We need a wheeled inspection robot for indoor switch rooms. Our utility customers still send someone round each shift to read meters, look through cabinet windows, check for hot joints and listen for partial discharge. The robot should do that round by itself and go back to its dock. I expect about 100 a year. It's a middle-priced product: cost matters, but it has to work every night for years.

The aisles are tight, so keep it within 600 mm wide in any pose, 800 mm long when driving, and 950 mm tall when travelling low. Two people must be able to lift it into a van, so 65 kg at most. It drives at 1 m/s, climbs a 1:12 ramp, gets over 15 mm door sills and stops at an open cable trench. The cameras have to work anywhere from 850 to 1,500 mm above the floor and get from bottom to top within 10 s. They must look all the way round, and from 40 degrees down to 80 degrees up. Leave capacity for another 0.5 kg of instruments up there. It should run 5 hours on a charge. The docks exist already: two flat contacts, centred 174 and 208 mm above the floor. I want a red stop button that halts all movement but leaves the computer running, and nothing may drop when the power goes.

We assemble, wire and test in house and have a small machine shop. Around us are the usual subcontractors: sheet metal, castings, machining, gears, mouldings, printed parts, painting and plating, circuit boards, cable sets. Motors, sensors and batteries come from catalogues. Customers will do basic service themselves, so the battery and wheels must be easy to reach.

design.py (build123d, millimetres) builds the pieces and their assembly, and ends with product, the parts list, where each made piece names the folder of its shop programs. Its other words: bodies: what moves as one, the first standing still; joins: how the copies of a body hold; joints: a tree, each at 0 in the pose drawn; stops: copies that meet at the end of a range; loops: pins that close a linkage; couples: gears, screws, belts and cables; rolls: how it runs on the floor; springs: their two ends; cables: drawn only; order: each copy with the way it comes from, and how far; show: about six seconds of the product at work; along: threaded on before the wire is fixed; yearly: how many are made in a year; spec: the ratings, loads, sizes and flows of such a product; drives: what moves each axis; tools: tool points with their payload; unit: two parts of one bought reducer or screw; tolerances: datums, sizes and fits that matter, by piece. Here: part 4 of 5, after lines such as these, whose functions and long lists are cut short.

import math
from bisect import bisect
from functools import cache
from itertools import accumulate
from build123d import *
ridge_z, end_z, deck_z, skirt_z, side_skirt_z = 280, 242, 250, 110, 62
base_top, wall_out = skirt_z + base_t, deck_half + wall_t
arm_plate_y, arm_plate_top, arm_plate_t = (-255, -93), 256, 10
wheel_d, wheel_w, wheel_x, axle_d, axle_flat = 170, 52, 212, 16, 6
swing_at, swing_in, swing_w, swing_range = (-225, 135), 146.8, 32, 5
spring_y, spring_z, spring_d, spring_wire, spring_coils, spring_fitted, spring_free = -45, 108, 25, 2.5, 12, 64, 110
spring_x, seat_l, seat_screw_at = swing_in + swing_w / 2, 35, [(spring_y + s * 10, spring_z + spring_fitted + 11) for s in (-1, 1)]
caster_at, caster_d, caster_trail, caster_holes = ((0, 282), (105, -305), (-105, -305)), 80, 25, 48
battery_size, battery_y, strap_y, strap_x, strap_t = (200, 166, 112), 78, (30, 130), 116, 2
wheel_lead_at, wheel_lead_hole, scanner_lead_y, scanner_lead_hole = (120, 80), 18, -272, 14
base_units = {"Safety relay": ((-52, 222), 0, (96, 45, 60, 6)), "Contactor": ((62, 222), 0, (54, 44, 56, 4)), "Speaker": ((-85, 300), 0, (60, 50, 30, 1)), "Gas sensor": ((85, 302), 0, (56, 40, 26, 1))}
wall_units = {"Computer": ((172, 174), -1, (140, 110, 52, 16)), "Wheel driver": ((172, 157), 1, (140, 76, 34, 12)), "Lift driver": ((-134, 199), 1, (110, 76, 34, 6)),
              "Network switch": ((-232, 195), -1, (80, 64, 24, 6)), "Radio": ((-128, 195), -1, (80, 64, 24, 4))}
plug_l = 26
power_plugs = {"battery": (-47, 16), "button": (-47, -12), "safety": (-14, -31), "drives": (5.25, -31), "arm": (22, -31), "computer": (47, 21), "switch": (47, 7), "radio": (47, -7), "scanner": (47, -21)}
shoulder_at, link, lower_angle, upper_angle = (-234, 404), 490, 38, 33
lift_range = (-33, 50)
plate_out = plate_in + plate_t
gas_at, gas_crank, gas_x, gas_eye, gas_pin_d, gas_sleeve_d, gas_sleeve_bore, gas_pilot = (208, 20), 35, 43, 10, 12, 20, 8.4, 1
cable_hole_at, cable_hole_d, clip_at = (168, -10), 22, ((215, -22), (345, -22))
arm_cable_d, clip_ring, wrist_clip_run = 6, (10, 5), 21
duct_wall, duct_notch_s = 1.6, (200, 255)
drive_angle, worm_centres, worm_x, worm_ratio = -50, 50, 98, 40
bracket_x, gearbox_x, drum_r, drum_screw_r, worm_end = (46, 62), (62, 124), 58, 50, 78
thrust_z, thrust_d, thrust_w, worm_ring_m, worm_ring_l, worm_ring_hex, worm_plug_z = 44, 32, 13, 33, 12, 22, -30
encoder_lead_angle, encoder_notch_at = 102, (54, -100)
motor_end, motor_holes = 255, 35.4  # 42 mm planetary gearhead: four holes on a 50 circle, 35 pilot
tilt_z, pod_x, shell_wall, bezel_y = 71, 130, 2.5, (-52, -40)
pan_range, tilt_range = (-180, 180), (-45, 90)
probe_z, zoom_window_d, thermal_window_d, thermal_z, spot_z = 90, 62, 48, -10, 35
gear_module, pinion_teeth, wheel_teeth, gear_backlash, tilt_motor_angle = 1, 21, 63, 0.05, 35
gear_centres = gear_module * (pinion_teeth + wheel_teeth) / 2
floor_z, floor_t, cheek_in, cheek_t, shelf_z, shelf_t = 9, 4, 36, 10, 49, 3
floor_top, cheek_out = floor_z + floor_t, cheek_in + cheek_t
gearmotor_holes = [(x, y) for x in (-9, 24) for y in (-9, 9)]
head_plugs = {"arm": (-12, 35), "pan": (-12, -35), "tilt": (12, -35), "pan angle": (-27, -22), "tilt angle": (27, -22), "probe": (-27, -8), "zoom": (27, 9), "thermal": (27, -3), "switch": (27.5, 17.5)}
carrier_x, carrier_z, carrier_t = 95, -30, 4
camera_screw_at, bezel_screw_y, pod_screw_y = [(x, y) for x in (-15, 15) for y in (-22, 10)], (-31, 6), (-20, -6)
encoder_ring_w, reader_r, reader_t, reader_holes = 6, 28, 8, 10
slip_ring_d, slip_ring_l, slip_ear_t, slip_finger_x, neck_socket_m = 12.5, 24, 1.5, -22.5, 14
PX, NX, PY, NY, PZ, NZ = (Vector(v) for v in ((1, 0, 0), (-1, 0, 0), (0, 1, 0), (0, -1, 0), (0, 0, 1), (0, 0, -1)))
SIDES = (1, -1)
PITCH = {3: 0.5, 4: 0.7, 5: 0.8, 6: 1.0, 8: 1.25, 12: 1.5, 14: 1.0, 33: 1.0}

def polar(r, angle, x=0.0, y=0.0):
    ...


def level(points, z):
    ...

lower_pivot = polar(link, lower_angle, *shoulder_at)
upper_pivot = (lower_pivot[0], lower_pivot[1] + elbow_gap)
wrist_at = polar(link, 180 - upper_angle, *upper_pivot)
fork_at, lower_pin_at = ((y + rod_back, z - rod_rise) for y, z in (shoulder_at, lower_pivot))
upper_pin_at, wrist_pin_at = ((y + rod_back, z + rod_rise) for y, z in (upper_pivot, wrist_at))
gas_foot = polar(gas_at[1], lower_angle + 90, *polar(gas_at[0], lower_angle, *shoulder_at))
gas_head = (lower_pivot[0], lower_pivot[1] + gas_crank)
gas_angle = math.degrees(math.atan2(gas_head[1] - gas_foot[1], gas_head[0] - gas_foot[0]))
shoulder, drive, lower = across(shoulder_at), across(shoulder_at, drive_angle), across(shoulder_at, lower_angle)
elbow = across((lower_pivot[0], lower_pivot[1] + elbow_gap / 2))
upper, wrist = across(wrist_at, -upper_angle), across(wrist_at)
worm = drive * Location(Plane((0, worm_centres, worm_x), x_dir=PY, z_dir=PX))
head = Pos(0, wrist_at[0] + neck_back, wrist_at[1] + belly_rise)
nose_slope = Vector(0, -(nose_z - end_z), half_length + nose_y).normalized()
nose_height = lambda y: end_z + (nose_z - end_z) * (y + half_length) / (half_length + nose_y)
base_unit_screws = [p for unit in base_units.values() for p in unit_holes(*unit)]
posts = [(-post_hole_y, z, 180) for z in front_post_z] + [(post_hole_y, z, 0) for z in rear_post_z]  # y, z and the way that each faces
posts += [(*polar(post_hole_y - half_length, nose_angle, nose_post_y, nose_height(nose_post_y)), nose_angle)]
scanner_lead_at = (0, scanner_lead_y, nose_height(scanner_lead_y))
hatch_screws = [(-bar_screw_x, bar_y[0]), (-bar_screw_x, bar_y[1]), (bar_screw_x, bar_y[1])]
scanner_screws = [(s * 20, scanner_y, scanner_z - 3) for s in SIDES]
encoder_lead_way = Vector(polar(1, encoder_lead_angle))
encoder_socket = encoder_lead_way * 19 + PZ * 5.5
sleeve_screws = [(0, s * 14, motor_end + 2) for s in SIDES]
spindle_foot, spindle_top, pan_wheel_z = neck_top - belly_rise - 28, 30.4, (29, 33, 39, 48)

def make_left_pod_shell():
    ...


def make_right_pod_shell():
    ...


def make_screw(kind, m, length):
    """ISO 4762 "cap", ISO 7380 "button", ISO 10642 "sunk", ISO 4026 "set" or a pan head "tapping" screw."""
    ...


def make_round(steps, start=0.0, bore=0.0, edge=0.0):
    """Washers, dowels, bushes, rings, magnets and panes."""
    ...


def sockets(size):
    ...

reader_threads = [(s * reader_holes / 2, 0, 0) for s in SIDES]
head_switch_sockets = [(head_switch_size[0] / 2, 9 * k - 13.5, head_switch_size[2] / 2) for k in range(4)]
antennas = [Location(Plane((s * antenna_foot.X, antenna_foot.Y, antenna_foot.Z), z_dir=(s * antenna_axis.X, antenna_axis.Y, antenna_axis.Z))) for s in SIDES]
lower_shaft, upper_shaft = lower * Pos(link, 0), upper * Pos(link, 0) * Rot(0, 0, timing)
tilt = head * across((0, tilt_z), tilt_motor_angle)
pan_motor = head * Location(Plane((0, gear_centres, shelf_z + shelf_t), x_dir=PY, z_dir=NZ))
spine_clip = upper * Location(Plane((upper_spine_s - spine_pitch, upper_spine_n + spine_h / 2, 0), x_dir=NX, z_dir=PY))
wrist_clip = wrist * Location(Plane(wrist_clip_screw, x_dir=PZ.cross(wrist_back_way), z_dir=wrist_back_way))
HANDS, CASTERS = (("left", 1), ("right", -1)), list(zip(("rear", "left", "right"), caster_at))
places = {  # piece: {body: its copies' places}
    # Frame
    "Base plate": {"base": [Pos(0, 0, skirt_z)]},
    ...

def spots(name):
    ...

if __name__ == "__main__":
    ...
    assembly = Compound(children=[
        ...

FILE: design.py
        *[p * make_round(((zoom_window_d, 2),)) for p in spots("Zoom window")],  # Zoom window
        *[p * make_round(((thermal_window_d, 2),)) for p in spots("Thermal window")],  # Thermal window
        *[p * make_round(((18, 12),)) for p in spots("Spot lamp")],  # Spot lamp
        *[p * make_left_pod_shell() for p in spots("Left pod shell")],  # Left pod shell
        *[p * make_right_pod_shell() for p in spots("Right pod shell")],  # Right pod shell
        *[p * make_screw("tapping", 2.9, 9.5) for p in spots("Pod screw")],  # Pod screw
    ])


# ---------------------------------------------------------------- the product

ALLOY, SHEET, STEEL, NYLON, BRASS = "aluminium 6061-T6", "aluminium 5052-H32", "steel DC01", "PA12", "brass C360"
CARBON_STEEL, STAINLESS = "steel C45", "stainless steel 303"
YELLOW, BLACK, ANODISED, BARE = "#f5b40f paint", "#17181a paint", "black anodised", "aluminium"
HUB_MOTOR = "brushless hub motor 170 mm 24 V 150 W, 6 N m rated, 15 N m peak, with encoder and 8 N m brake"
CASTER = "swivel caster 80 mm, grey tyre, 60 kg"
SCANNER = "laser scanner 270 degrees 10 m, 12 V 3 W, Ethernet"
WORM_SET = "worm reducer gear set module 2, 40:1, centres 50, hardened worm and bronze wheel"
LIFT_MOTOR = "geared brushless servo motor 42 mm 24 V 100 W 3000 rpm, planetary 25:1, with encoder and 0.4 N m brake"
HEAD_MOTOR = "geared DC motor 24 V 12 W, worm gearing 200:1, 0.75 N m at 30 rpm, with encoder and suppression"
GAS_SPRING = "gas spring 10/22, 900 N, stroke 100, 328 long, with PTFE-lined eyes 12 x 10 and a grease chamber for rod-up use"
SLIP_RING = "capsule slip ring 12.5 mm, 12 ways 2 A, for 100 Mbit Ethernet"
NECK_CONNECTOR = "push-pull connector, 12 poles 2 A, keyed, socket M14x1 and cable plug"
STANDARD = {"cap": "ISO4762 M", "button": "ISO7380 M", "sunk": "ISO10642 M", "set": "ISO4026 M", "tapping": "TAPPING "}


def made(name, material, finish, **more):
    return {"folder": name.lower().replace(" ", "_"), "material": material, "finish": finish, **more}


def bought(name, finish, grams=None, **more):
    return {"bought": name, "finish": finish, **({"grams": grams} if grams else {}), **more}


def screw(kind, m, length, finish="blackened steel"):
    return {"bought": f"{STANDARD[kind]}{m}x{length}", "finish": finish}


def grommet(hole_d, bore):
    return bought(f"rubber grommet for a {hole_d} hole, bore {bore}", "black rubber", material="EPDM rubber")


def tapped_holes(m, points, along, depth):
    return [{"male": False, "d": m, "pitch": PITCH[m], "from": list(p), "to": list(Vector(p) + along * depth)} for p in points]


def thread(male, m, pitch, z0, z1):
    return {"male": male, "d": m, "pitch": pitch, "from": [0, 0, z0], "to": [0, 0, z1]}


def panel_thread(m, length):
    return [thread(True, m, 1, 0, -length)]


def nut_thread(m):
    return [thread(False, m, 1, 0, 3)]


pieces = {  # all ball bearings have rubber seals; screws in metal are set with medium thread lock
    # Frame
    "Base plate": made("Base plate", ALLOY, BARE),
    "Frame wall": made("Frame wall", ALLOY, ANODISED),
    "Wall screw": screw("cap", 4, 16),
    "Wall dowel": {"bought": "ISO2338 4x12"},
    "Arm plate": made("Arm plate", ALLOY, ANODISED),
    "Cross bar": made("Cross bar", ALLOY, BARE),
    "Panel post": made("Panel post", ALLOY, BARE),
    "Post screw": screw("cap", 5, 20),
    "Frame screw": screw("cap", 5, 20),
    "Rail spacer": made("Rail spacer", ALLOY, BARE),
    "Side spacer": made("Side spacer", ALLOY, BARE),
    "Spacer screw": screw("button", 4, 16),
    "Flush spacer screw": screw("sunk", 4, 16),
    # Running gear
    "Swing arm": made("Swing arm", ALLOY, BARE),
    "Swing bush": bought("flanged plain bush 25 x 28 x 11.5, PTFE-lined", "bronze", material="phosphor bronze"),
    "Swing shaft": made("Swing shaft", CARBON_STEEL, "blackened steel"),
    "Swing key": bought("parallel key DIN 6885 A 6 x 6 x 25", "steel", material=CARBON_STEEL),
    "Swing washer": bought("large washer ISO 7093 M8", "zinc steel"),
    "Swing bolt": screw("cap", 8, 16),
    "Swing stop pin": {"bought": "ISO2338 8x30"},
    "Wheel spring": made("Wheel spring", "spring steel", "blackened steel"),  # drawn as the tube that its coils fill
    "Spring seat": made("Spring seat", ALLOY, BARE),
    "Seat screw": screw("cap", 6, 30),
    "Hub motor stator": bought(HUB_MOTOR, "steel", 1700),
    "Hub motor wheel": bought(HUB_MOTOR, "black rubber", 1300),
    "Axle clamp": made("Axle clamp", ALLOY, BARE),
    "Clamp screw": screw("cap", 6, 20),
    "Caster plate": bought(CASTER, "zinc steel", 130),
    "Caster fork": bought(CASTER, "zinc steel", 170),
    "Caster wheel": bought(CASTER, "#9a9c9e rubber", 140),
    "Caster screw": screw("button", 6, 10),
    # Electrics
    "Battery": bought("LiFePO4 battery pack 25.6 V 30 Ah with carrying strap, protection board, thermistor, charge gauge on RS485, 30 A fuse and a charge port behind a 10 A fuse and a blocking diode", "#23509a plastic", 7000),
    "Battery strap": made("Battery strap", SHEET, BARE),
    "Battery pad": bought("self-adhesive EPDM foam pad 30 x 25 x 3", "black rubber", 1, material="EPDM foam"),
    "Battery stop": made("Battery stop", ALLOY, BARE),
    "Battery stop screw": screw("cap", 5, 20),
    "Wheel lead grommet": grommet(18, 12),
    "Computer": bought("fanless computer 12 V 25 W with inertial sensor, CAN, RS485 and Ethernet", "aluminium", 950),
    "Wheel driver": bought("two-channel servo driver 20 to 55 V 2 x 15 A, CAN, with logic supply, safe torque off, stop inputs and brake outputs", "black paint", 430),
    "Lift driver": bought("servo driver 20 to 55 V 15 A, CAN, with logic supply, safe torque off and brake output", "black paint", 280),
    "Safety relay": bought("two-channel safety relay 24 to 240 V with four contacts, manual reset and feedback input", "yellow plastic", 200),
    "Contactor": bought("DC contactor 50 A with mirror contact, coil 9 to 36 V with economiser and suppression", "black plastic", 190),
    "Speaker": bought("speaker and microphone unit 5 V 3 W", "black plastic", 90),
    "Gas sensor": bought("SF6, temperature and humidity sensor 5 V", "light grey plastic", 60),
    "Unit screw": screw("button", 4, 8),
    "Board standoff": {"bought": "STANDOFF M3x14"},
    "Power board": made("Power board", "FR4", "green"),
    "Power board screw": screw("button", 3, 8),
    "Network switch": bought("five-port Ethernet switch 12 V 3 W", "dark grey paint", 140),
    "Radio": bought("dual-band Wi-Fi client 12 V 6 W, two antenna sockets", "dark grey paint", 150),
    "Wall unit screw": screw("button", 4, 8),
    "Sensor bracket": made("Sensor bracket", SHEET, BARE),
    "Sensor bracket screw": screw("button", 4, 8),
    "Floor sensor": bought("infrared distance switch M12 10 to 30 V, background suppression to 400 mm", "dark grey plastic", 15, threads=panel_thread(12, 22)),
    "Arm socket": bought("panel socket M12, 12 poles 1.5 A, keyed, with flying leads", "nickel", 25, threads=[thread(True, 12, 1.5, 0, -10), thread(True, 12, 1, 14, 4)]),
    "Arm plug": bought("cable plug M12, 12 poles 1.5 A, keyed", "black plastic", 20, threads=[thread(False, 12, 1, 4, 14)]),
    # Body panels and what they carry
    "Left rail": made("Left rail", STEEL, YELLOW),
    "Right rail": made("Right rail", STEEL, YELLOW),
    "Rail screw": screw("button", 4, 8),
    "Side cover": made("Side cover", STEEL, BLACK),
    "Side cover screw": screw("button", 4, 8),
    "Front panel": made("Front panel", STEEL, BLACK),
    "Scanner grommet": grommet(14, 11),
    "Rear panel": made("Rear panel", STEEL, BLACK),
    "Deck hatch": made("Deck hatch", STEEL, BLACK),
    "Panel screw": screw("button", 4, 8),
    "Blister": made("Blister", NYLON, BLACK),
    "Blister screw": screw("tapping", 2.9, 9.5),
    "Scanner hood": made("Scanner hood", NYLON, BLACK),
    "Hood screw": screw("tapping", 2.9, 9.5),
    "Laser scanner": bought(SCANNER, "black plastic", 120, threads=tapped_holes(3, [(x, 0, 0) for x, _, _ in scanner_screws], PZ, 7)),
    "Laser scanner cap": bought(SCANNER, "#f08a2a plastic", 10),
    "Scanner screw": screw("cap", 3, 8),
    "Range sensor": bought("ultrasonic range sensor M12 5 V", "steel", 15, threads=panel_thread(12, 22)),
    "Tail range sensor": bought("ultrasonic range sensor M12 5 V, plastic body", "black plastic", 10, threads=panel_thread(12, 22)),
    "Dock sensor": bought("infrared docking sensor M12 5 V", "dark grey plastic", 12, threads=panel_thread(12, 22)),
    "Status lamp": bought("dome signal lamp LED 5 V 2 W, green and amber", "#a8f5c0 plastic", 45, threads=panel_thread(22, 22)),
    "Power button": bought("latching power button 24 V 5 A", "white plastic", 35, threads=panel_thread(22, 30)),
    "Stop button": bought("emergency stop button, two break contacts, 24 V 3 A", "#d5281e plastic", 30, threads=panel_thread(16, 32)),
    "Reset button": bought("reset push button 24 V 2 A", "stainless steel", 18, threads=panel_thread(16, 26)),
    "Service port": bought("panel USB socket with cap", "white plastic", 12, threads=panel_thread(16, 22)),
    "Light bar": bought("LED light bar 5 V 0.5 W", "white plastic", 6),
    "Antenna base": bought("whip antenna 2.4 GHz with bulkhead base", "steel", 25, threads=panel_thread(12, 12)),
    "Antenna whip": bought("whip antenna 2.4 GHz with bulkhead base", "black plastic", 15),
    "Sensor nut": bought("panel nut M12x1", "zinc steel", threads=nut_thread(12)),
    "Button nut": bought("panel nut M16x1", "zinc steel", threads=nut_thread(16)),
    "Lamp nut": bought("panel nut M22x1", "zinc steel", threads=nut_thread(22)),
    "Contact block": made("Contact block", NYLON, "black plastic"),

    "Charging bar": made("Charging bar", BRASS, "nickel"),
    "Charging bar washer": {"bought": "DIN137 M4"},  # presses on the lead's ring terminal, which is not drawn
    "Charging bar screw": screw("cap", 4, 12, "stainless steel"),
    "Contact block screw": screw("tapping", 2.9, 9.5),
    # Shoulder
    "Arm foot": made("Arm foot", ALLOY, ANODISED),
    "Foot bolt": screw("cap", 8, 20),
    "Foot dowel": {"bought": "ISO2338 5x16"},
    "Shoulder bracket": made("Shoulder bracket", ALLOY, ANODISED),
    "Rod fork": made("Rod fork", ALLOY, ANODISED),
    "Bracket screw": screw("cap", 6, 20),
    "Shoulder stop pin": {"bought": "ISO2338 10x24"},
    "Main bearing inner ring": {"bought": "ball bearing 6007-2RS 35 x 62 x 14", "material": "bearing steel 100Cr6", "finish": "steel"},
    "Main bearing outer ring": {"bought": "ball bearing 6007-2RS 35 x 62 x 14", "material": "bearing steel 100Cr6", "finish": "steel"},
    "Gearbox case": made("Gearbox case", ALLOY, YELLOW, threads=[{**thread(False, worm_ring_m, 1, 0, 0), "from": [worm_end - 4.5, worm_centres, worm_x], "to": [worm_end - 6.5 - worm_ring_l, worm_centres, worm_x]}]),
    "Gearbox screw": screw("cap", 6, 20),
    "Grease plug": screw("button", 5, 8, "stainless steel"),
    "Worm plug": screw("set", 8, 6, "stainless steel"),
    "Worm": bought(WORM_SET, "steel", 120, material="case-hardening steel 16MnCr5"),
    "Worm tip bearing": bought("drawn cup needle bearing HK 0908 9 x 13 x 8", "steel", 3, material="bearing steel 100Cr6"),
    "Worm thrust bearing inner ring": {"bought": "double-row angular contact ball bearing 3002-2RS 15 x 32 x 13", "material": "bearing steel 100Cr6", "finish": "steel"},
    "Worm thrust bearing outer ring": {"bought": "double-row angular contact ball bearing 3002-2RS 15 x 32 x 13", "material": "bearing steel 100Cr6", "finish": "steel"},
    "Worm circlip": bought("circlip DIN 471 15 x 1", "blackened steel", material="spring steel", flexible=True),
    "Worm ring": made("Worm ring", STAINLESS, "stainless steel", threads=[thread(True, worm_ring_m, 1, worm_ring_l, 4)]),
    "Lift motor": bought(LIFT_MOTOR, "black paint", 1150, threads=tapped_holes(3, [(x, y, motor_end) for x, y, _ in sleeve_screws], NZ, 7)),
    "Lift motor shaft": bought(LIFT_MOTOR, "steel", 24),
    "Lift motor screw": screw("cap", 3, 12),
    "Motor sleeve": made("Motor sleeve", NYLON, "#2b2c2e paint"),
    "Sleeve screw": screw("button", 3, 8),
    "Output shaft": made("Output shaft", CARBON_STEEL, "blackened steel"),
    "Wheel spacer": made("Wheel spacer", ALLOY, BARE),
    "Worm wheel key": bought("parallel key DIN 6885 A 8 x 7 x 25", "steel", material=CARBON_STEEL),
    "Worm wheel": bought(WORM_SET, "bronze", 640, material="phosphor bronze"),
    "Bearing spacer": made("Bearing spacer", CARBON_STEEL, "blackened steel"),
    "Cap bearing inner ring": {"bought": "BEARING 6005"},
    "Cap bearing outer ring": {"bought": "BEARING 6005"},
    "Gearbox cap": made("Gearbox cap", ALLOY, ANODISED),
    "Gearbox cap screw": screw("sunk", 4, 14, "stainless steel"),
    "Magnet plate": made("Magnet plate", STAINLESS, "stainless steel"),
    "Magnet plate screw": screw("sunk", 3, 10),
    "Encoder magnet": {"bought": "MAGNET 6x2"},
    "Shoulder encoder": bought("absolute magnetic encoder 14 bit 5 V, housed, with radial socket", "black plastic", 35),
    "Encoder screw": screw("button", 3, 8),
    # Lower link
    "Main plate": made("Main plate", ALLOY, ANODISED),
    "Short plate": made("Short plate", ALLOY, ANODISED),
    "Hub screw": screw("cap", 6, 16),
    "Spine": made("Spine", ALLOY, ANODISED),
    "Lower spine screw": screw("sunk", 5, 16),
    "Cover post": made("Cover post", ALLOY, ANODISED),
    "Cover post screw": screw("sunk", 4, 16),
    "Left link cover": made("Left link cover", NYLON, YELLOW),
    "Right link cover": made("Right link cover", NYLON, YELLOW),
    "Link cover screw": screw("button", 3, 10),
    "Cable clip": bought("cable P-clip 6 mm", "black plastic", material="PA6"),
    "Clip screw": screw("button", 4, 8),
    "Gas spring tube": bought(GAS_SPRING, "black paint", 165),
    "Gas spring rod": bought(GAS_SPRING, "chrome", 100),
    "Short gas sleeve": made("Short gas sleeve", CARBON_STEEL, "blackened steel"),
    "Long gas sleeve": made("Long gas sleeve", CARBON_STEEL, "blackened steel"),
    "Gas spring washer": {"bought": "ISO7089 M8"},
    "Short gas screw": screw("cap", 8, 30),
    "Long gas screw": screw("cap", 8, 40),
    # Rods
    "Lower rod": made("Lower rod", SHEET, ANODISED),
    "Upper rod": made("Upper rod", SHEET, ANODISED),
    "Rod block": made("Rod block", ALLOY, ANODISED),
    "Rod block screw": screw("button", 3, 10, "stainless steel"),
    "Rod bush": bought("flanged plain bush 8 x 10 x 4", "bronze", material="phosphor bronze"),
    "Rod pin": made("Rod pin", STAINLESS, "stainless steel"),
    "Rod pin clip": {"bought": "DIN6799 6"},
    # Elbow, upper link and wrist
    "Left elbow case": made("Left elbow case", ALLOY, ANODISED),
    "Right elbow case": made("Right elbow case", ALLOY, ANODISED),
    "Case dowel": {"bought": "ISO2338 4x12"},
    "Case screw": screw("cap", 4, 20),
    "Elbow cover": made("Elbow cover", NYLON, YELLOW),
    "Elbow cover screw": screw("button", 3, 8),
    "Elbow bearing inner ring": {"bought": "BEARING 6804"},
    "Elbow bearing outer ring": {"bought": "BEARING 6804"},
    "Pivot shaft": made("Pivot shaft", CARBON_STEEL, "blackened steel"),
    "Sector": made("Sector", CARBON_STEEL, "blackened steel"),
    "Sector key": bought("parallel key DIN 6885 B 6 x 6 x 12", "steel", material=CARBON_STEEL),
    "Link key": bought("parallel key DIN 6885 B 6 x 6 x 8", "steel", material=CARBON_STEEL),
    "Pivot spacer": made("Pivot spacer", STAINLESS, "stainless steel"),
    "Pivot cap": made("Pivot cap", ALLOY, ANODISED),
    "Pivot screw": screw("button", 6, 12, "stainless steel"),
    "Pivot cap screw": screw("button", 3, 8, "stainless steel"),
    "Left upper plate": made("Left upper plate", ALLOY, ANODISED),
    "Right upper plate": made("Right upper plate", ALLOY, ANODISED),
    "Upper spine screw": screw("sunk", 5, 16, "stainless steel"),
    "Cable duct": made("Cable duct", NYLON, YELLOW),
    "Duct screw": screw("button", 3, 10),
    "Wrist bracket": made("Wrist bracket", ALLOY, ANODISED),
    "Wrist bearing inner ring": {"bought": "flanged ball bearing F6804-2RS 20 x 32 x 7", "material": "bearing steel 100Cr6", "finish": "steel"},
    "Wrist bearing outer ring": {"bought": "flanged ball bearing F6804-2RS 20 x 32 x 7", "material": "bearing steel 100Cr6", "finish": "steel"},
    "Wrist spacer": made("Wrist spacer", STAINLESS, "stainless steel"),
    "Neck screw": screw("set", 5, 8),
    # Head
    "Spindle": made("Spindle", ALLOY, ANODISED),
    "Pan bearing inner ring": {"bought": "BEARING 6805"},
    "Pan bearing outer ring": {"bought": "BEARING 6805"},
    "Pan spacer": made("Pan spacer", ALLOY, BARE),
    "Pan housing": made("Pan housing", ALLOY, ANODISED),
    "Pan wheel": made("Pan wheel", ALLOY, ANODISED),
    "Pan wheel screw": screw("cap", 3, 25),
    "Drag spring": bought("wave spring 37 x 46 x 0.4, free height 2.5, 100 N at 1.5", "stainless steel", material="stainless spring steel 301", flexible=True),  # its drag keeps pan and tilt still within their gears' play
    "Drag washer": bought("thrust washer 37 x 46 x 0.5, greased", "bronze", material="phosphor bronze"),
    "Slip ring stator": bought(SLIP_RING, "black plastic", 12),
    "Slip ring rotor": bought(SLIP_RING, "black plastic", 4),
    "Slip ring screw": screw("button", 3, 6),
    "Neck socket": bought(NECK_CONNECTOR, "nickel", 10, threads=[thread(True, neck_socket_m, 1, 0, 10)]),
    "Neck plug": bought(NECK_CONNECTOR, "nickel", 14),
    "Encoder ring": bought("magnetic encoder ring 30 x 40 x 6", "dark grey plastic", 12),
    "Head floor": made("Head floor", ALLOY, BARE),
    "Housing screw": screw("button", 4, 10),
    "Left cheek": made("Left cheek", ALLOY, BARE),
    "Right cheek": made("Right cheek", ALLOY, BARE),
    "Cheek screw": screw("sunk", 4, 12),
    "Cheek dowel": {"bought": "ISO2338 4x12"},
    "Shelf post": made("Shelf post", ALLOY, BARE),
    "Shelf post screw": screw("sunk", 3, 10),
    "Motor shelf": made("Motor shelf", ALLOY, BARE),
    "Shelf screw": screw("button", 3, 8),
    "Head motor": bought(HEAD_MOTOR, "steel", 160, threads=tapped_holes(3, level(gearmotor_holes, 0), NZ, 7)),
    "Head motor shaft": bought(HEAD_MOTOR, "steel", 8),
    "Pan motor screw": screw("sunk", 3, 8),
    "Tilt motor screw": screw("sunk", 3, 16),
    "Pinion": made("Pinion", STAINLESS, "stainless steel"),
    "Pinion screw": screw("set", 3, 4),
    "Encoder head": bought("absolute magnetic encoder read head 3.3 V, PWM output", "black plastic", 8, threads=tapped_holes(3, reader_threads, PZ, reader_t)),
    "Encoder head screw": screw("button", 3, 16),
    "Head switch": bought("three-port Ethernet switch 12 V 1 W, housed", "dark grey paint", 20),
    "Head switch screw": screw("button", 3, 20),
    "Tilt bearing inner ring": {"bought": "BEARING 6804"},
    "Tilt bearing outer ring": {"bought": "BEARING 6804"},
    "Tilt shaft": made("Tilt shaft", ALLOY, BARE),
    "Tilt wheel": made("Tilt wheel", ALLOY, ANODISED),
    "Tilt collar": made("Tilt collar", ALLOY, BARE),
    "Tilt pin": {"bought": "ISO2338 4x16"},
    "Tilt stop pin": {"bought": "ISO2338 5x24"},
    "Collar screw": screw("set", 4, 6),
    "Tilt hub": made("Tilt hub", ALLOY, ANODISED),
    "Tilt hub screw": screw("set", 5, 16),
    "Head board": made("Head board", "FR4", "green"),
    "Head board screw": screw("tapping", 2.9, 9.5),
    "Lower head shell": made("Lower head shell", NYLON, BLACK),
    "Belly screw": screw("button", 4, 8),
    "Upper head shell": made("Upper head shell", NYLON, YELLOW),
    "Head shell screw": screw("tapping", 2.9, 16),
    "Discharge probe": bought("ultrasonic partial discharge probe 40 kHz 5 V", "black plastic", 40, threads=panel_thread(22, 20)),
    # Camera pods
    "Left carrier": made("Left carrier", SHEET, BARE),
    "Right carrier": made("Right carrier", SHEET, BARE),
    "Carrier screw": screw("button", 3, 10),
    "Pod grommet": grommet(13, 9),
    "Zoom camera": bought("block camera 1080p 20 x zoom 12 V 4 W, Ethernet", "black paint", 250, threads=tapped_holes(3, level(camera_screw_at, carrier_z), PZ, 6)),
    "Thermal camera": bought("thermal camera core 384 x 288 12 V 2 W, Ethernet", "black paint", 130, threads=tapped_holes(3, level(camera_screw_at, carrier_z), PZ, 6)),
    "Camera screw": screw("button", 3, 8),
    "Zoom bezel": made("Zoom bezel", NYLON, BLACK),
    "Thermal bezel": made("Thermal bezel", NYLON, BLACK),
    "Bezel screw": screw("cap", 3, 8),
    "Zoom window": bought("coated glass window 62 x 2", "#70746f glass", material="glass"),
    "Thermal window": bought("germanium window 48 x 2", "#55585c glass", 19, material="glass"),
    "Spot lamp": bought("LED spot lamp 12 V 1 W", "white plastic", 8),
    "Left pod shell": made("Left pod shell", NYLON, YELLOW),
    "Right pod shell": made("Right pod shell", NYLON, YELLOW),
    "Pod screw": screw("tapping", 2.9, 9.5),
}


def copies(name, *numbers):
    return [f"{name}-{k}" for k in numbers or range(1, len(spots(name)) + 1)]


bodies = {"base": []}
for name, groups in places.items():
    for copy, body in zip(copies(name), [body for body, group in groups.items() for _ in group]):
        bodies.setdefault(body, []).append(copy)


def point(frame, *at):
    return list((frame * Pos(*at)).position)


def way(frame, axis):
    return list((frame * Pos(axis)).position - frame.position)


def put(name, direction, travel, *numbers):
    return [{"put": copies(name, *numbers), "from": list(direction), "travel": travel}]


def axial(name, travel, *numbers, axis=PZ):
    """Each copy comes along its own axis; those that are parallel share a step."""
    steps = {}
    for k in numbers or range(1, len(spots(name)) + 1):
        steps.setdefault(tuple(round(v, 6) for v in way(spots(name)[k - 1], axis)), []).append(f"{name}-{k}")
    return [{"put": names, "from": list(direction), "travel": travel} for direction, names in steps.items()]


def together(names, direction, travel, k=1):
    return [{"put": [f"{name}-{k}" for name in names], "from": list(direction), "travel": travel}]


def bearing(name, direction, travel, k=1):
    return together([f"{name} inner ring", f"{name} outer ring"], direction, travel, k)


def first(name, k=1):
    return [{"put": [f"{name}-{k}"]}]


def group(name, steps, direction=None, travel=None, **more):
    return [{"group": name, "steps": steps}, {"put": [f"@{name}"], **({"from": list(direction), "travel": travel} if travel else {}), **more}]


down_worm, off_worm, upper_up = Vector(way(worm, PZ)), Vector(way(worm, PX)), Vector(way(upper, PY))
unit_screws = range(1, len(spots("Unit screw")) + 1)
order = [*first("Base plate"), *put("Wheel lead grommet", PZ, 10), *put("Board standoff", NZ, 18), *put("Wall dowel", PZ, 15)]
for k, (side, s) in enumerate(HANDS, 1):
    out, some = PX * s, lambda count: range(count * (k - 1) + 1, count * k + 1)
    order += group(f"{side} wall", [
        *first("Frame wall", k), *put("Swing bush", out, 15, k), *put("Rail spacer", out, 20, *some(4)), *put("Side spacer", out, 20, *some(4)), *axial("Spacer screw", 20, *some(6)),
        *axial("Flush spacer screw", 20, *some(2)), *put("Panel post", -out, 20, *some(len(posts))), *axial("Post screw", 25, *some(len(posts))),
        *put("Sensor bracket", out, 10, *some(2)), *axial("Sensor bracket screw", 12, *some(4)), *axial("Floor sensor", 26, *some(2)), *axial("Sensor nut", 22, *[8 + i for i in some(2)])], PZ, 200)
order += [*axial("Wall screw", 20), *put("Swing shaft", PX, 360), *put("Swing key", PY, 8)]
for k, (side, s) in enumerate(HANDS, 1):
    order += group(f"{side} swing arm", [*first("Swing arm", k), *put("Swing stop pin", NX * s, 25, k)], PX * s, 40)
order += [*axial("Swing washer", 5), *axial("Swing bolt", 20), *put("Wheel spring", PZ, 8), *put("Spring seat", PZ, 8), *axial("Seat screw", 35)]
for k in (1, 2):
    order += together(["Hub motor stator", "Hub motor wheel"], NZ, 30, k)
order += [*put("Axle clamp", NZ, 15), *axial("Clamp screw", 25)]
for k in (1, 2, 3):
    order += together(["Caster plate", "Caster fork", "Caster wheel"], NZ, 20, k)
order += [*axial("Caster screw", 12), *[step for name in base_units for step in put(name, PZ, 200)], *axial("Unit screw", 12, *unit_screws[:len(base_unit_screws)])]
order += [*put("Battery stop", PZ, 150), *axial("Battery stop screw", 25), *put("Power board", PZ, 150), *axial("Power board screw", 10)]
order += [*[step for name in wall_units for step in axial(name, 110)], *axial("Wall unit screw", 12), *put("Cross bar", PZ, 5)]

# Shoulder: built on the arm plate, on the bench
steps = [*first("Arm plate"), *put("Foot dowel", PZ, 12, 5, 6), *put("Arm socket", PZ, 15)]
steps += group("foot", [*first("Arm foot"), *group("bracket", [*first("Shoulder bracket"), *put("Foot dowel", NZ, 12, 1, 2), *put("Shoulder stop pin", NX, 15), *bearing("Main bearing", PX, 20)], PZ, 20),
                        *group("fork", [*first("Rod fork"), *put("Foot dowel", NZ, 12, 3, 4)], PZ, 20), *axial("Bracket screw", 25)], PZ, 60)
steps += axial("Foot bolt", 25)
steps += group("gearbox", [*first("Gearbox case"), *axial("Grease plug", 12), *put("Worm tip bearing", down_worm, 110)], path=[[4, 0, 0], [0, 0, 260]])
steps += [*axial("Gearbox screw", 25), *put("Output shaft", NX, 95), *put("Wheel spacer", PX, 70), {"put": ["Worm wheel key-1"], "path": [way(lower, NX * 5), [50, 0, 0]]}, *put("Worm wheel", PX, 50)]
steps += group("worm", [*first("Worm"), *bearing("Worm thrust bearing", down_worm, 35), *put("Worm circlip", down_worm, 18)], down_worm, 110)  # it is screwed into the wheel's teeth
steps += [*put("Worm ring", down_worm, 25), *axial("Worm plug", 15), *together(["Lift motor", "Lift motor shaft"], down_worm, 40), *axial("Lift motor screw", 190)]
steps += [*put("Motor sleeve", off_worm, 55), *axial("Sleeve screw", 12)]
steps += [*put("Bearing spacer", PX, 25), *group("cap", [*first("Gearbox cap"), *bearing("Cap bearing", NX, 15)], PX, 20)]
steps += [*axial("Gearbox cap screw", 18), *put("Magnet plate", PX, 10), *axial("Magnet plate screw", 14), *put("Encoder magnet", PX, 8), *put("Shoulder encoder", PX, 10), *axial("Encoder screw", 12)]
order += [*group("shoulder", steps, PZ, 80), *axial("Frame screw", 25), *put("Arm plug", PZ, 15)]

# Arm
arm = [*first("Left elbow case"), *put("Case dowel", NX, 12), *bearing("Elbow bearing", NX, 25, 1), *bearing("Elbow bearing", NX, 25, 3)]
for k, shaft in enumerate((lower_shaft, upper_shaft), 1):
    arm += group(f"sector {k}", [*first("Pivot shaft", k), *put("Sector key", way(shaft, NX), 8, k), *put("Sector", NX, 45, k), *put("Pivot spacer", PX, 30, 4 * k - 3), *put("Pivot spacer", NX, 30, 4 * k - 2)], NX, 45)
arm += group("right case", [*first("Right elbow case"), *bearing("Elbow bearing", PX, 25, 2), *bearing("Elbow bearing", PX, 25, 4)], NX, 35)
arm += [*axial("Case screw", 35), *axial("Pivot spacer", 15, 3, 4, 7, 8), *put("Link key", way(lower_shaft, NX), 8, 1, 2), *put("Link key", way(upper_shaft, NX), 8, 3, 4), *put("Elbow cover", PY, 80), *axial("Elbow cover screw", 12)]
arm += group("main plate", [*first("Main plate"), *put("Cover post", PX, 10, 1, 2), *axial("Cover post screw", 20, 1, 2), *put("Spine", NX, 10, 1), *axial("Lower spine screw", 20, 1, 2, 3), *put("Cable clip", PX, 10, 1, 2), *axial("Clip screw", 12, 1, 2)], path=[[10, 0, 0], [60, 0, 0]])
arm += group("short plate", [*first("Short plate"), *put("Cover post", NX, 10, 3, 4), *axial("Cover post screw", 20, 3, 4)], NX, 20)
arm += [*axial("Lower spine screw", 20, 4, 5, 6), *put("Left upper plate", PX, 20), *group("upper spine", [*first("Spine", 2), *axial("Cable clip", 10, 3), *axial("Clip screw", 12, 3)], NX, 50)]
arm += group("wrist", [*first("Wrist bracket"), *bearing("Wrist bearing", PX, 15, 1), *put("Wrist spacer", NX, 35), *bearing("Wrist bearing", NX, 15, 2), *put("Pivot shaft", NX, 60, 3), *axial("Pivot spacer", 15, 9, 10),
                       *axial("Cable clip", 10, 4), *axial("Clip screw", 12, 4)], NX, 20)
arm += [*put("Right upper plate", NX, 20), *axial("Upper spine screw", 20), *axial("Pivot cap", 10), *axial("Pivot screw", 16), *axial("Pivot cap screw", 12), *put("Cable duct", PX, 15), *axial("Duct screw", 12)]
arm += group("upper rod", [*first("Rod block"), *put("Upper rod", PX, 10, 1), *put("Upper rod", NX, 10, 2), *axial("Rod block screw", 12), *axial("Rod bush", 8, 5, 6, 7, 8, axis=NZ)], upper_up, 60)
arm += [*put("Rod pin", NX, 48, 3, 4), *put("Rod pin clip", NY, 12, 3, 4)]
order += [*group("arm", arm, NX, 12), *axial("Hub screw", 25)]
order += group("lower rod", [*first("Lower rod"), *axial("Rod bush", 8, 1, 2, 3, 4, axis=NZ)], PY, 50, turn={"at": [0, *fork_at], "axis": list(PX), "angle": -8})
order += [*put("Rod pin", NX, 48, 1, 2), *put("Rod pin clip", NY, 12, 1, 2), *axial("Short gas sleeve", 10), *axial("Long gas sleeve", 10)]
for k, (side, s) in enumerate(HANDS, 1):  # the gas springs go on with the arm raised to its stop, held 10 short of their full length in a spring compressor
    order += together(["Gas spring tube", "Gas spring rod"], PX * s, 15, k)
order += [*axial("Gas spring washer", 6), *axial("Short gas screw", 35), *axial("Long gas screw", 45), *put("Left link cover", PX, 25), *put("Right link cover", NX, 25), *axial("Link cover screw", 14)]

# Head
steps = [*first("Pan housing"), *bearing("Pan bearing", PZ, 15, 2), *put("Pan spacer", NZ, 30), *bearing("Pan bearing", NZ, 15, 1),
         *group("spindle", [*first("Spindle"), *put("Drag washer", PZ, 35, 1), *put("Drag spring", PZ, 35, 1), *together(["Neck socket", "Neck plug"], NZ, 15)], NZ, 35),
         *put("Head floor", PZ, 30), *axial("Housing screw", 14), *put("Pan wheel", PZ, 10), *axial("Pan wheel screw", 30), *put("Encoder ring", PZ, 12, 1), *put("Shelf post", PZ, 40), *axial("Shelf post screw", 14)]
steps += group("pan drive", [*first("Motor shelf"), *together(["Head motor", "Head motor shaft"], PZ, 30, 1), *axial("Pan motor screw", 12), *put("Pinion", NZ, 25, 1), *axial("Pinion screw", 8, 1),
                             *put("Encoder head", NZ, 10, 1), *axial("Shelf screw", 12, 5, 6)], PZ, 30)
steps += [*axial("Shelf screw", 12, 1, 2, 3, 4), *together(["Slip ring stator", "Slip ring rotor"], PZ, 35), *axial("Slip ring screw", 10)]
steps += group("left cheek", [*first("Left cheek"), *put("Cheek dowel", NZ, 12, 1), *bearing("Tilt bearing", PX, 12, 1), *together(["Head motor", "Head motor shaft"], NX, 30, 2), *axial("Tilt motor screw", 20),
                              *put("Pinion", PX, 20, 2), *axial("Pinion screw", 8, 2)], PZ, 110)
steps += group("right cheek", [*first("Right cheek"), *put("Cheek dowel", NZ, 12, 2), *put("Tilt stop pin", NX, 15), *bearing("Tilt bearing", NX, 20, 2), *put("Encoder head", NX, 10, 2), *axial("Encoder head screw", 20),
                               *put("Head switch", PX, 10), *axial("Head switch screw", 25)], path=[[0, 0, 5], [-40, 0, 0]])
steps += [*axial("Cheek screw", 16), *put("Tilt shaft", NX, 145), *group("tilt wheel", [*first("Tilt wheel"), *put("Drag washer", NX, 6, 2), *put("Drag spring", NX, 6, 2)], PX, 55)]
steps += [*group("tilt collar", [*first("Tilt collar"), *put("Encoder ring", PX, 12, 2), *axial("Tilt pin", 10)], NX, 55), *axial("Collar screw", 10)]
steps += [*axial("Tilt hub", 35), *axial("Tilt hub screw", 22)]
steps += group("lower shell", [*first("Lower head shell"), *put("Head board", PZ, 40), *axial("Head board screw", 14)], NZ, 140)
steps += [*axial("Belly screw", 14), *group("upper shell", [*first("Upper head shell"), *put("Discharge probe", PY, 25), *put("Lamp nut", NY, 20, 3)], PZ, 90), *axial("Head shell screw", 90)]
for k, (side, s) in enumerate(HANDS, 1):
    steps += group(f"{side} carrier", [*first(f"{side.title()} carrier"), *put("Pod grommet", PX * s, 8, k)], PX * s, 10)
steps += [*axial("Carrier screw", 12), *put("Zoom camera", PZ, 55), *put("Thermal camera", PZ, 55), *axial("Camera screw", 12)]
steps += group("zoom bezel", [*first("Zoom bezel"), *put("Zoom window", NY, 6)], NY, 80) + group("thermal bezel", [*first("Thermal bezel"), *put("Thermal window", NY, 6), *put("Spot lamp", NY, 15)], NY, 80)
steps += [*axial("Bezel screw", 25), *put("Left pod shell", PY, 100), *put("Right pod shell", PY, 100), *axial("Pod screw", 18)]
order += [*group("head", steps, PZ, 60), *axial("Neck screw", 10)]

# Body panels
order += group("front panel", [*first("Front panel"), *put("Scanner grommet", nose_slope, 6), *group("scanner", [*first("Scanner hood"), *together(["Laser scanner", "Laser scanner cap"], PZ, 40), *axial("Scanner screw", 20)], PZ, 10),
                               *axial("Hood screw", 14), *axial("Range sensor", 26), *axial("Sensor nut", 24, 1, 2)], path=[[0, 0, 5], [0, -130, 0]])
rear = [*first("Rear panel"), *[step for name in ("Status lamp", "Power button", "Stop button", "Reset button", "Service port", "Light bar", "Dock sensor") for step in axial(name, 36)],
        *axial("Lamp nut", 34, 1, 2), *axial("Button nut", 34), *axial("Tail range sensor", 26), *axial("Sensor nut", 24, 3, 4, 5, 6),
        *group("contacts", [*first("Contact block"), *put("Charging bar", PY, 10), *axial("Charging bar washer", 5), *axial("Charging bar screw", 16)], PY, 12), *axial("Contact block screw", 10)]
order += [*group("rear panel", rear, path=[[0, 0, 150]]), *axial("Panel screw", 12, *range(len(hatch_screws) + 1, len(spots("Panel screw")) + 1))]
for k, (side, s) in enumerate(HANDS, 1):
    order += group(f"{side} rail", [*first(f"{side.title()} rail"), *together(["Antenna base", "Antenna whip"], way(antennas[k - 1], PZ), 16, k), *axial("Sensor nut", 14, 6 + k)], path=[[0, 0, 40], [s * 10, 0, 0], [0, 0, 150]])
order += [*axial("Rail screw", 12), *put("Side cover", PX, 60, 1), *put("Side cover", NX, 60, 2), *axial("Side cover screw", 12)]

# The battery goes in last, and so comes out first
through_hatch = [[0, 0, 165], [0, 450, 0]]
order += [{"put": ["Battery-1"], "path": through_hatch}]
for k in (1, 2):
    order += group(f"strap {k}", [*first("Battery strap", k), *put("Battery pad", NZ, 5, 2 * k - 1, 2 * k)], path=through_hatch)
order += axial("Unit screw", 12, *unit_screws[len(base_unit_screws):])
order += group("hatch", [*first("Deck hatch"), *put("Blister", PZ, 10), *axial("Blister screw", 14)], path=[[0, 0, 40], [0, 450, 0]])
order += axial("Panel screw", 12, 1, 2, 3)

# Bought bushes and clinch parts are drawn at the size of their holes, without their oversize and knurl
joins = [[f"{name}-{k}", f"{seat_in}-{k}", "press"] for name, seat_in in (("Swing bush", "Frame wall"), ("Swing stop pin", "Swing arm")) for k in (1, 2)]
joins += [[copy, name, "press"] for copy, name in zip(copies("Foot dowel"), [f"{name}-1" for name in ("Shoulder bracket", "Rod fork", "Arm plate") for _ in SIDES])]
joins += [["Cheek dowel-1", "Left cheek-1", "press"], ["Tilt pin-1", "Tilt collar-1", "press"]] + [[copy, "Right cheek-1", "press"] for copy in ["Cheek dowel-2", *copies("Tilt stop pin")]]
joins += [[f"Battery pad-{k}", f"Battery strap-{(k + 1) // 2}", "glue"] for k in range(1, 5)]
joins += [[copy, "Base plate-1", "press"] for copy in copies("Board standoff") + copies("Wall dowel")] + [[copy, "Left elbow case-1", "press"] for copy in copies("Case dowel")]
joins += [[f"Rod bush-{k}", "Lower rod-1" if k < 5 else f"Upper rod-{(k - 3) // 2}", "press"] for k in range(1, 9)]
joins += [["Main bearing outer ring-1", "Shoulder bracket-1", "press"], ["Shoulder stop pin-1", "Shoulder bracket-1", "press"], ["Worm tip bearing-1", "Gearbox case-1", "press"],
          ["Light bar-1", "Rear panel-1", "glue"], ["Encoder magnet-1", "Magnet plate-1", "glue"],
          ["Pan bearing outer ring-1", "Pan housing-1", "press"], ["Pan bearing outer ring-2", "Pan housing-1", "press"], ["Encoder ring-1", "Pan wheel-1", "glue"], ["Encoder ring-2", "Tilt collar-1", "glue"],
          ["Zoom window-1", "Zoom bezel-1", "glue"], ["Thermal window-1", "Thermal bezel-1", "glue"], ["Spot lamp-1", "Thermal bezel-1", "glue"]]


def hinge(name, fixed, moves, at, axis=PX, **more):
    return {"name": name, "type": "hinge", "on": fixed, "moves": moves, "at": list(at), "axis": list(axis), **more}


# One motor lifts both links: the rods and the sectors give elbow and wrist their travel, 5 to 171 degrees between the links
joints = [hinge("shoulder", "base", "lower link", (0, *shoulder_at), range=lift_range), hinge("worm", "base", "worm", point(worm, 0, 0, 0), down_worm),
          hinge("lower elbow", "lower link", "elbow", (0, *lower_pivot)), hinge("upper elbow", "elbow", "upper link", (0, *upper_pivot)), hinge("wrist", "upper link", "wrist", (0, *wrist_at)),
          hinge("lower rod", "base", "lower rod", (0, *fork_at)), hinge("upper rod", "elbow", "upper rod", (0, *upper_pin_at)),
          hinge("pan", "wrist", "head", point(head, 0, 0, 0), PZ, range=pan_range), hinge("pan pinion", "head", "pan pinion", point(pan_motor, 0, 0, 0), PZ),
          hinge("tilt", "head", "pods", point(tilt, 0, 0, 0), NX, range=tilt_range), hinge("tilt pinion", "head", "tilt pinion", point(tilt, gear_centres, 0, cheek_out), NX)]
loops = [{"between": ["lower rod", "elbow"], "at": [0, *lower_pin_at], "axis": list(PX)}, {"between": ["upper rod", "wrist"], "at": [0, *wrist_pin_at], "axis": list(PX)}]
joints += [hinge("swing", "base", "swing arms", (0, *swing_at), NX, range=[-swing_range, swing_range])]  # above 0 the wheels follow a dip in the floor
stops = [{"joint": "swing", "at": s * swing_range, "between": ["Swing stop pin-1", "Frame wall-1"]} for s in SIDES]
springs = []
for k, (side, s) in enumerate(HANDS, 1):
    joints += [hinge(f"{side} wheel", "swing arms", f"{side} wheel", (s * wheel_x, 0, wheel_d / 2)),
               hinge(f"{side} gas eye", "lower link", f"{side} gas tube", (s * gas_x, *gas_foot)),
               {"name": f"{side} gas stroke", "type": "slide", "on": f"{side} gas tube", "moves": f"{side} gas rod", "at": [s * gas_x, *gas_head], "axis": [0, *polar(1, gas_angle)]}]
    loops += [{"between": [f"{side} gas rod", "elbow"], "at": [s * gas_x, *gas_head], "axis": list(PX)}]
    springs += [{"copy": f"Wheel spring-{k}", "from": ["base", [s * spring_x, spring_y, spring_z + spring_fitted]], "to": ["swing arms", [s * spring_x, spring_y, spring_z]]}]
for name, (x, y) in CASTERS:
    joints += [hinge(f"{name} swivel", "base", f"{name} caster fork", (x, y, skirt_z), PZ), hinge(f"{name} caster", f"{name} caster fork", f"{name} caster wheel", (x, y + caster_trail, caster_d / 2))]


def end(name, at, axis, k=1):
    """Where a lead leaves a copy: its body, the point and the way out."""
    body, place = [(body, p) for body, group in places[name].items() for p in group][k - 1]
    return body, Vector(point(place, *at)), Vector(way(place, axis)).normalized()


def socket(name, k):
    """The lead runs straight for its plug's length."""
    return *end(name, Vector(sockets({**base_units, **wall_units}[name][2])[k]) - PZ * 4, PZ), plug_l


def camera_socket(k):
    return end("Head switch", Vector(head_switch_sockets[k]) - PX * 3, PX)


def under_arm_socket(k):
    return end("Arm socket", (*polar(3.5, 120 * k), -10), NZ)


def power_plug(name, x=0):
    return end("Power board", (power_plugs[name][0] + x, power_plugs[name][1], 9), PZ)


def head_plug(name, x=0):
    return end("Head board", (head_plugs[name][0] + x, head_plugs[name][1], 8), PZ)


def outlet(x, side):
    return end("Battery", (x, side * (battery_size[1] / 2 + 7), battery_size[2] - 22), PY * side)


def back(name, length, k=1):
    return end(name, (0, 0, -length), NZ, k)


def via(body, frame, *points):
    """Points of a lead on that body, in frame; a point may be followed by the lead's direction there."""
    return [(body, Vector(point(frame, *p[:3])), Vector(way(frame, p[3])).normalized() if p[3:] else None) for p in points]


def in_base(*points):
    return via("base", Pos(), *points)


def in_head(*points):
    return via("head", head, *points)


def wheel_loop(side):
    """From the hollow axle up to its grommet, with slack for the swing."""
    x, y = side * wheel_lead_at[0], wheel_lead_at[1]
    return in_base((side * 108, 22, 72), (side * 112, 60, 68), (x, y, skirt_z - 6, PZ), (x, y, base_top + 4, PZ))


def scanner_run(x):
    return in_base((x, scanner_lead_y + 4, nose_height(scanner_lead_y) - 18, nose_slope), (x, *scanner_lead_at[1:], nose_slope))


def slip_ring_lead(angle):
    out = Vector(polar(1, angle))
    return end("Slip ring rotor", out * 5 + PZ * (shelf_z + shelf_t + 4), out)


def tilt_run(side, y):
    """Along the hollow tilt shaft and out of its window."""
    return via("pods", head, (side * 17, y, tilt_z - 1, NX * side), (side * 4, y, tilt_z + 13, PZ))


def plugged(body, at, out, straight=0):
    return [(body, at, out)] + [(body, at + out * straight, out)] * bool(straight)


def lead(d, start, finish, *runs):
    stations = [*plugged(*start), *[s for run in runs for s in run], *[(body, at, -out) for body, at, out in plugged(*finish)[::-1]]]
    ways = [(b[1] - a[1]).normalized() for a, b in zip(stations, stations[1:])]
    return {"d": d, "finish": "black rubber", "through": [[body, list(p), list(axis or (ways[k - 1] + ways[k]).normalized())] for k, (body, p, axis) in enumerate(stations)]}


encoder_run = (via("base", drive, (-12, 57, 135, encoder_lead_way), (-11, 78, 119), (22, 76, 62), (62, 54, 54), (140, 35, 54))
               + in_base((*encoder_notch_at, arm_plate_top + 4, NZ), (*encoder_notch_at, arm_plate_top - 12, NZ)))

# Rails
#   25.6 V drives, 30 A: battery (30 A fuse), contactor, wheel driver (hub motors, encoders, brakes), lift driver (lift motor, encoder, brake, shoulder encoder); 2.5 mm2 silicone
#   25.6 V control, 5 A: battery, power board (fuse, power button), safety relay, the drivers' logic, floor sensors and head board
#   25.6 V precharge: from the power board through a resistor to the drivers' capacitors, so that the contactor closes on a charged bus
#   25.6 V head motors, 2 A: a contact of the safety relay, power board, arm cable, slip ring, the head board's two bridges (pan and tilt motor)
#   Up the arm, on the twelve poles of plugs and slip ring: the head board's 25.6 V (1 A) on one, the head motors' on two, their common return on three, spliced ahead of each board; CAN and Ethernet on six
#   12 V, 2 x 3 A from the power board: computer; network switch, radio and scanner.  12 V, 3 A from the head board: cameras, their switch and spot lamp
#   5 V, 2 A from the computer: range and dock sensors, gas sensor, speaker, status lamp, light bar, service port.  5 V and 3.3 V from the head board: probe and encoders
#   29.2 V charge, 8 A: the two bars go to the battery's charge port, whose diode keeps them dead off the dock; its gauge reports to the computer on RS485
# The stop button opens both channels of the safety relay, which drops the contactor, both drivers' safe torque off and the head motors' rail; all brakes close without current.
# The relay resets only while the contactor's mirror contact is closed. The floor sensors go to the wheel driver's stop inputs.
# CAN runs from the computer to the wheel driver, on with the logic supply to the lift driver, and by the arm cable and the slip ring to the head board.
# One Ethernet link runs up the arm to the head's switch, which serves both cameras. The arm unplugs at its foot, the head at its neck.
# The spot lamp's pair branches off the thermal camera's lead; plug housings inside the covers and cable ties are not drawn
# The leads inside the covers pass outside the walls and leave the battery's way free
cables = [
    # Drives
    lead(7, outlet(16, 1), socket("Contactor", 0), in_base((9, 226, 181), (-29, 241, 196), (-32, 220, 234), (22, 201, 238), (46, 206, 225))),
    lead(7, socket("Contactor", 3), socket("Wheel driver", 11), in_base((80, 233, 218), (103, 224, 227), (147, 198, 205), (219, 187, 240), (243, 205, 203))),
    lead(6, socket("Wheel driver", 6), socket("Lift driver", 2), in_base((228, -8, 216))),
    lead(6, end("Hub motor stator", (0, 0, swing_in + 0.5), NZ, 1), socket("Wheel driver", 7), wheel_loop(1), in_base((163, 47, 215), (216, 55, 214))),
    lead(6, end("Hub motor stator", (0, 0, swing_in + 0.5), NZ, 2), socket("Wheel driver", 10),
         wheel_loop(-1), in_base((-125, 96, 146), (-136, 157, 152), (-100, 181, 180), (89, 272, 172), (203, 88, 212))),
    lead(6, end("Lift motor", (0, 0, motor_end), PZ), socket("Lift driver", 5), in_base((215, -18, 229))),
    lead(3, end("Shoulder encoder", encoder_socket, encoder_lead_way), socket("Lift driver", 3), encoder_run, in_base((162, -242, 217))),
    # Supplies
    lead(5, outlet(10, -1), power_plug("battery"), in_base((20, -87, 144))),
    lead(4, end("Charging bar screw", (0, 0, 4), PZ, 1), outlet(-16, 1), in_base((-14, 248, 215))),
    lead(4, end("Charging bar screw", (0, 0, 4), PZ, 2), outlet(-6, 1), in_base((-1, 256, 169))),
    lead(4, power_plug("button"), back("Power button", 30), in_base((122, -192, 162), (128, -27, 181), (141, 6, 192), (146, 141, 202), (107, 184, 213), (62, 187, 203))),
    lead(3, power_plug("drives"), socket("Wheel driver", 0), in_base((119, -60, 130), (143, 17, 204), (193, 100, 217))),
    lead(4, power_plug("arm"), under_arm_socket(0), in_base((-30, -240, 165))),
    lead(4, power_plug("computer"), socket("Computer", 15), in_base((-58, -261, 158), (-119, -192, 167), (-123, -34, 174), (-131, -9, 187), (-178, -8, 194))),
    lead(3, power_plug("switch"), socket("Network switch", 2), in_base((-58, -255, 161), (-107, -313, 178), (-154, -300, 188), (-208, -268, 182))),
    lead(3, power_plug("radio"), socket("Radio", 1), in_base((-159, -287, 194))),
    lead(3, power_plug("scanner"), end("Laser scanner", (-2, 25, 14), Vector(0, 1, -1.6)), in_base((-16, -258, 210)), scanner_run(-2)),
    # Stop circuit
    lead(4, power_plug("safety"), socket("Safety relay", 0),
         in_base((72, -226, 155), (120, -171, 158), (119, -43, 172), (136, -4, 197), (159, 39, 200), (152, 134, 198), (141, 151, 199), (106, 172, 217), (-34, 184, 225), (-47, 190, 223))),
    lead(4, socket("Safety relay", 5), back("Stop button", 32), in_base((-52, 200, 241), (-85, 233, 228), (89, 230, 193))),
    lead(3, socket("Safety relay", 4), back("Reset button", 26), in_base((11, 219, 220))),
    lead(4, socket("Safety relay", 2), socket("Contactor", 2), in_base((21, 217, 217))),
    lead(3, socket("Safety relay", 3), socket("Wheel driver", 9), in_base((-42, 208, 223), (-29, 205, 225), (89, 198, 222), (119, 195, 217), (141, 189, 207), (226, 195, 195), (226, 186, 177))),
    lead(3, socket("Safety relay", 1), socket("Lift driver", 4), in_base((-12, 223, 216), (168, 162, 206), (214, -126, 215))),
    lead(3, back("Floor sensor", 22, 1), socket("Wheel driver", 5), in_base((217, 228, 135))),
    lead(3, back("Floor sensor", 22, 2), socket("Wheel driver", 1), in_base((188, -247, 164), (188, -98, 191), (206, 91, 191))),
    lead(3, back("Floor sensor", 22, 3), socket("Wheel driver", 4), in_base((-146, 275, 187), (-107, 258, 187), (113, 238, 193), (145, 224, 201), (191, 217, 208))),
    lead(3, back("Floor sensor", 22, 4), socket("Wheel driver", 2), in_base((-162, -291, 189), (-136, -293, 201), (-96, -240, 232), (42, -114, 232), (128, -11, 210), (145, 5, 203), (193, 92, 191))),
    # CAN
    lead(4, socket("Computer", 9), socket("Wheel driver", 3), in_base((-219, 289, 223), (-158, 275, 221), (-77, 269, 231), (72, 244, 231), (100, 232, 226), (135, 217, 209), (201, 213, 213))),
    lead(4, socket("Wheel driver", 8), socket("Lift driver", 1), in_base((186, 9, 216))),
    lead(3, socket("Lift driver", 0), under_arm_socket(1), in_base((176, -232, 211))),
    # Ethernet and antennas
    lead(4, socket("Computer", 14), socket("Network switch", 3),
         in_base((-234, 125, 204), (-240, 115, 208), (-241, 105, 209), (-242, -98, 205), (-237, -164, 208), (-234, -178, 210), (-208, -209, 214))),
    lead(4, socket("Network switch", 0), socket("Radio", 3), in_base((-213, -195, 185))),
    lead(3, socket("Network switch", 5), end("Laser scanner", (2, 25, 14), Vector(0, 1, -1.6)),
         in_base((-191, -305, 230), (-151, -298, 221), (-120, -297, 222), (-85, -286, 227), (-70, -286, 229)), scanner_run(2)),
    lead(4, socket("Network switch", 4), under_arm_socket(2), in_base((-203, -293, 229), (-133, -300, 220))),
    lead(3, socket("Radio", 0), back("Antenna base", 12, 1),
         in_base((-203, -115, 180), (-220, -92, 191), (-168, -33, 199), (-146, -12, 214), (-94, -19, 223), (106, -18, 234), (149, 24, 220), (157, 175, 236))),
    lead(3, socket("Radio", 2), back("Antenna base", 12, 2), in_base((-189, -27, 240), (-164, 180, 245))),
    # Sensors and signals
    lead(3, socket("Computer", 11), outlet(4, 1), in_base((-163, 282, 223))),
    lead(3, socket("Computer", 13), back("Range sensor", 22, 1), in_base((-210, 64, 195), (-135, -13, 211), (-116, -66, 223), (60, -250, 234))),
    lead(3, socket("Computer", 7), back("Range sensor", 22, 2), in_base((-240, 114, 174), (-131, -21, 195), (-93, -308, 223))),
    lead(3, socket("Computer", 10), back("Tail range sensor", 22, 1), in_base((-236, 216, 205), (-130, 278, 219), (72, 317, 229))),
    lead(3, socket("Computer", 8), back("Tail range sensor", 22, 2), in_base((-235, 258, 209), (-180, 288, 217))),
    lead(3, socket("Computer", 12), back("Status lamp", 22), in_base((-199, 250, 213), (-135, 266, 204))),
    lead(3, socket("Computer", 0), socket("Speaker", 0), in_base((-208, 280, 202))),
    lead(3, socket("Computer", 1), socket("Gas sensor", 0), in_base((-165, 306, 190), (26, 249, 171))),
    lead(3, socket("Computer", 2), back("Dock sensor", 22, 2), in_base((-175, 282, 208))),
    lead(3, socket("Computer", 3), back("Dock sensor", 22, 1), in_base((-136, 296, 224))),
    lead(3, socket("Computer", 4), back("Light bar", 7), in_base((-201, 244, 185), (-93, 289, 219))),
    lead(3, socket("Computer", 5), back("Service port", 22), in_base((-211, 238, 166), (-120, 281, 227))),

    # Arm: 6 mm chain cable with six cores of 0.2 mm2 and three pairs of 0.08 mm2; a free loop at shoulder, elbow and wrist
    lead(arm_cable_d, end("Arm plug", (0, 0, 46), PZ), back("Neck plug", 28), in_base((-36, -220, 350), (-12, -236, 388)),
         via("lower link", lower, (45, 0, 4), (130, -10, 8), (*cable_hole_at, 27, Vector(1, 0, 1)), *[(s + k, n + clip_ring[0], plate_out + clip_ring[1], PX) for s, n in clip_at for k in (-5, 5)], (450, -14, 35), (500, -24, 35)),
         via("elbow", elbow, (62, -40, 35), (94, 18, 33), (82, 66, 29)),
         via("upper link", upper, (500, 30.5, 27.5, NX), (455, 31, 27.5, NX), (duct_notch_s[1], 28, 27.5, NX), (208, 26, 17)), via("upper link", spine_clip, (-5, *clip_ring, PX), (5, *clip_ring, PX)),
         via("upper link", upper, (68, -20, -10, NX)), via("wrist", wrist_clip, (-22, *clip_ring, PX), (5, *clip_ring, PX)), via("wrist", wrist, (29, 38, 0, Vector(-1, 1.1, 0)))),
    lead(5, end("Neck socket", (0, 0, 10), PZ), end("Slip ring stator", (0, 0, pan_wheel_z[3] - slip_ring_l), NZ)),
    # Head
    lead(3.5, end("Head motor", (75, 0, -12.5), PX, 1), head_plug("pan"), in_head((19, 206, 125))),
    lead(3.5, end("Head motor", (75, 0, -12.5), PX, 2), head_plug("tilt"), in_head((21, 123, 88))),
    lead(3.5, slip_ring_lead(0), head_plug("arm"), in_head((26, 33, 58), (16, 108, 61))),
    lead(2.5, slip_ring_lead(135), camera_socket(1), in_head((-5, 55, 113))),
    lead(2.5, head_plug("switch"), camera_socket(0), in_head((-12, 118, 59))),
    lead(2.5, end("Encoder head", (9, 0, reader_t / 2), PX, 1), head_plug("pan angle"), in_head((-31, 22, 44), (-34, 49, 42), (-17, 81, 43), (-27, 136, 70))),
    lead(2.5, end("Encoder head", (9, 0, reader_t / 2), PX, 2), head_plug("tilt angle"), in_head((-47, 55, 98))),
    lead(2.5, back("Discharge probe", 20), head_plug("probe"), in_head((-2, 201, 73))),
    lead(2.5, end("Zoom camera", (-24, 2, 0), NX), head_plug("zoom"), tilt_run(1, 2), in_head((8, 75, 84))),
    lead(3, end("Zoom camera", (-24, -2, 0), NX), camera_socket(3), tilt_run(1, -2), in_head((6, 33, 105), (-14, 72, 104))),
    lead(3, end("Thermal camera", (21, 2, 0), PX), camera_socket(2), tilt_run(-1, 2), in_head((-7, 79, 108))),
    lead(2.5, end("Thermal camera", (21, -2, 0), PX), head_plug("thermal"), tilt_run(-1, -2), in_head((3, 100, 84))),
    lead(2, end("Thermal camera", (0, -15, 12), PZ), end("Spot lamp", (0, 0, 12), PZ)),
]

head_ratio = wheel_teeth / pinion_teeth
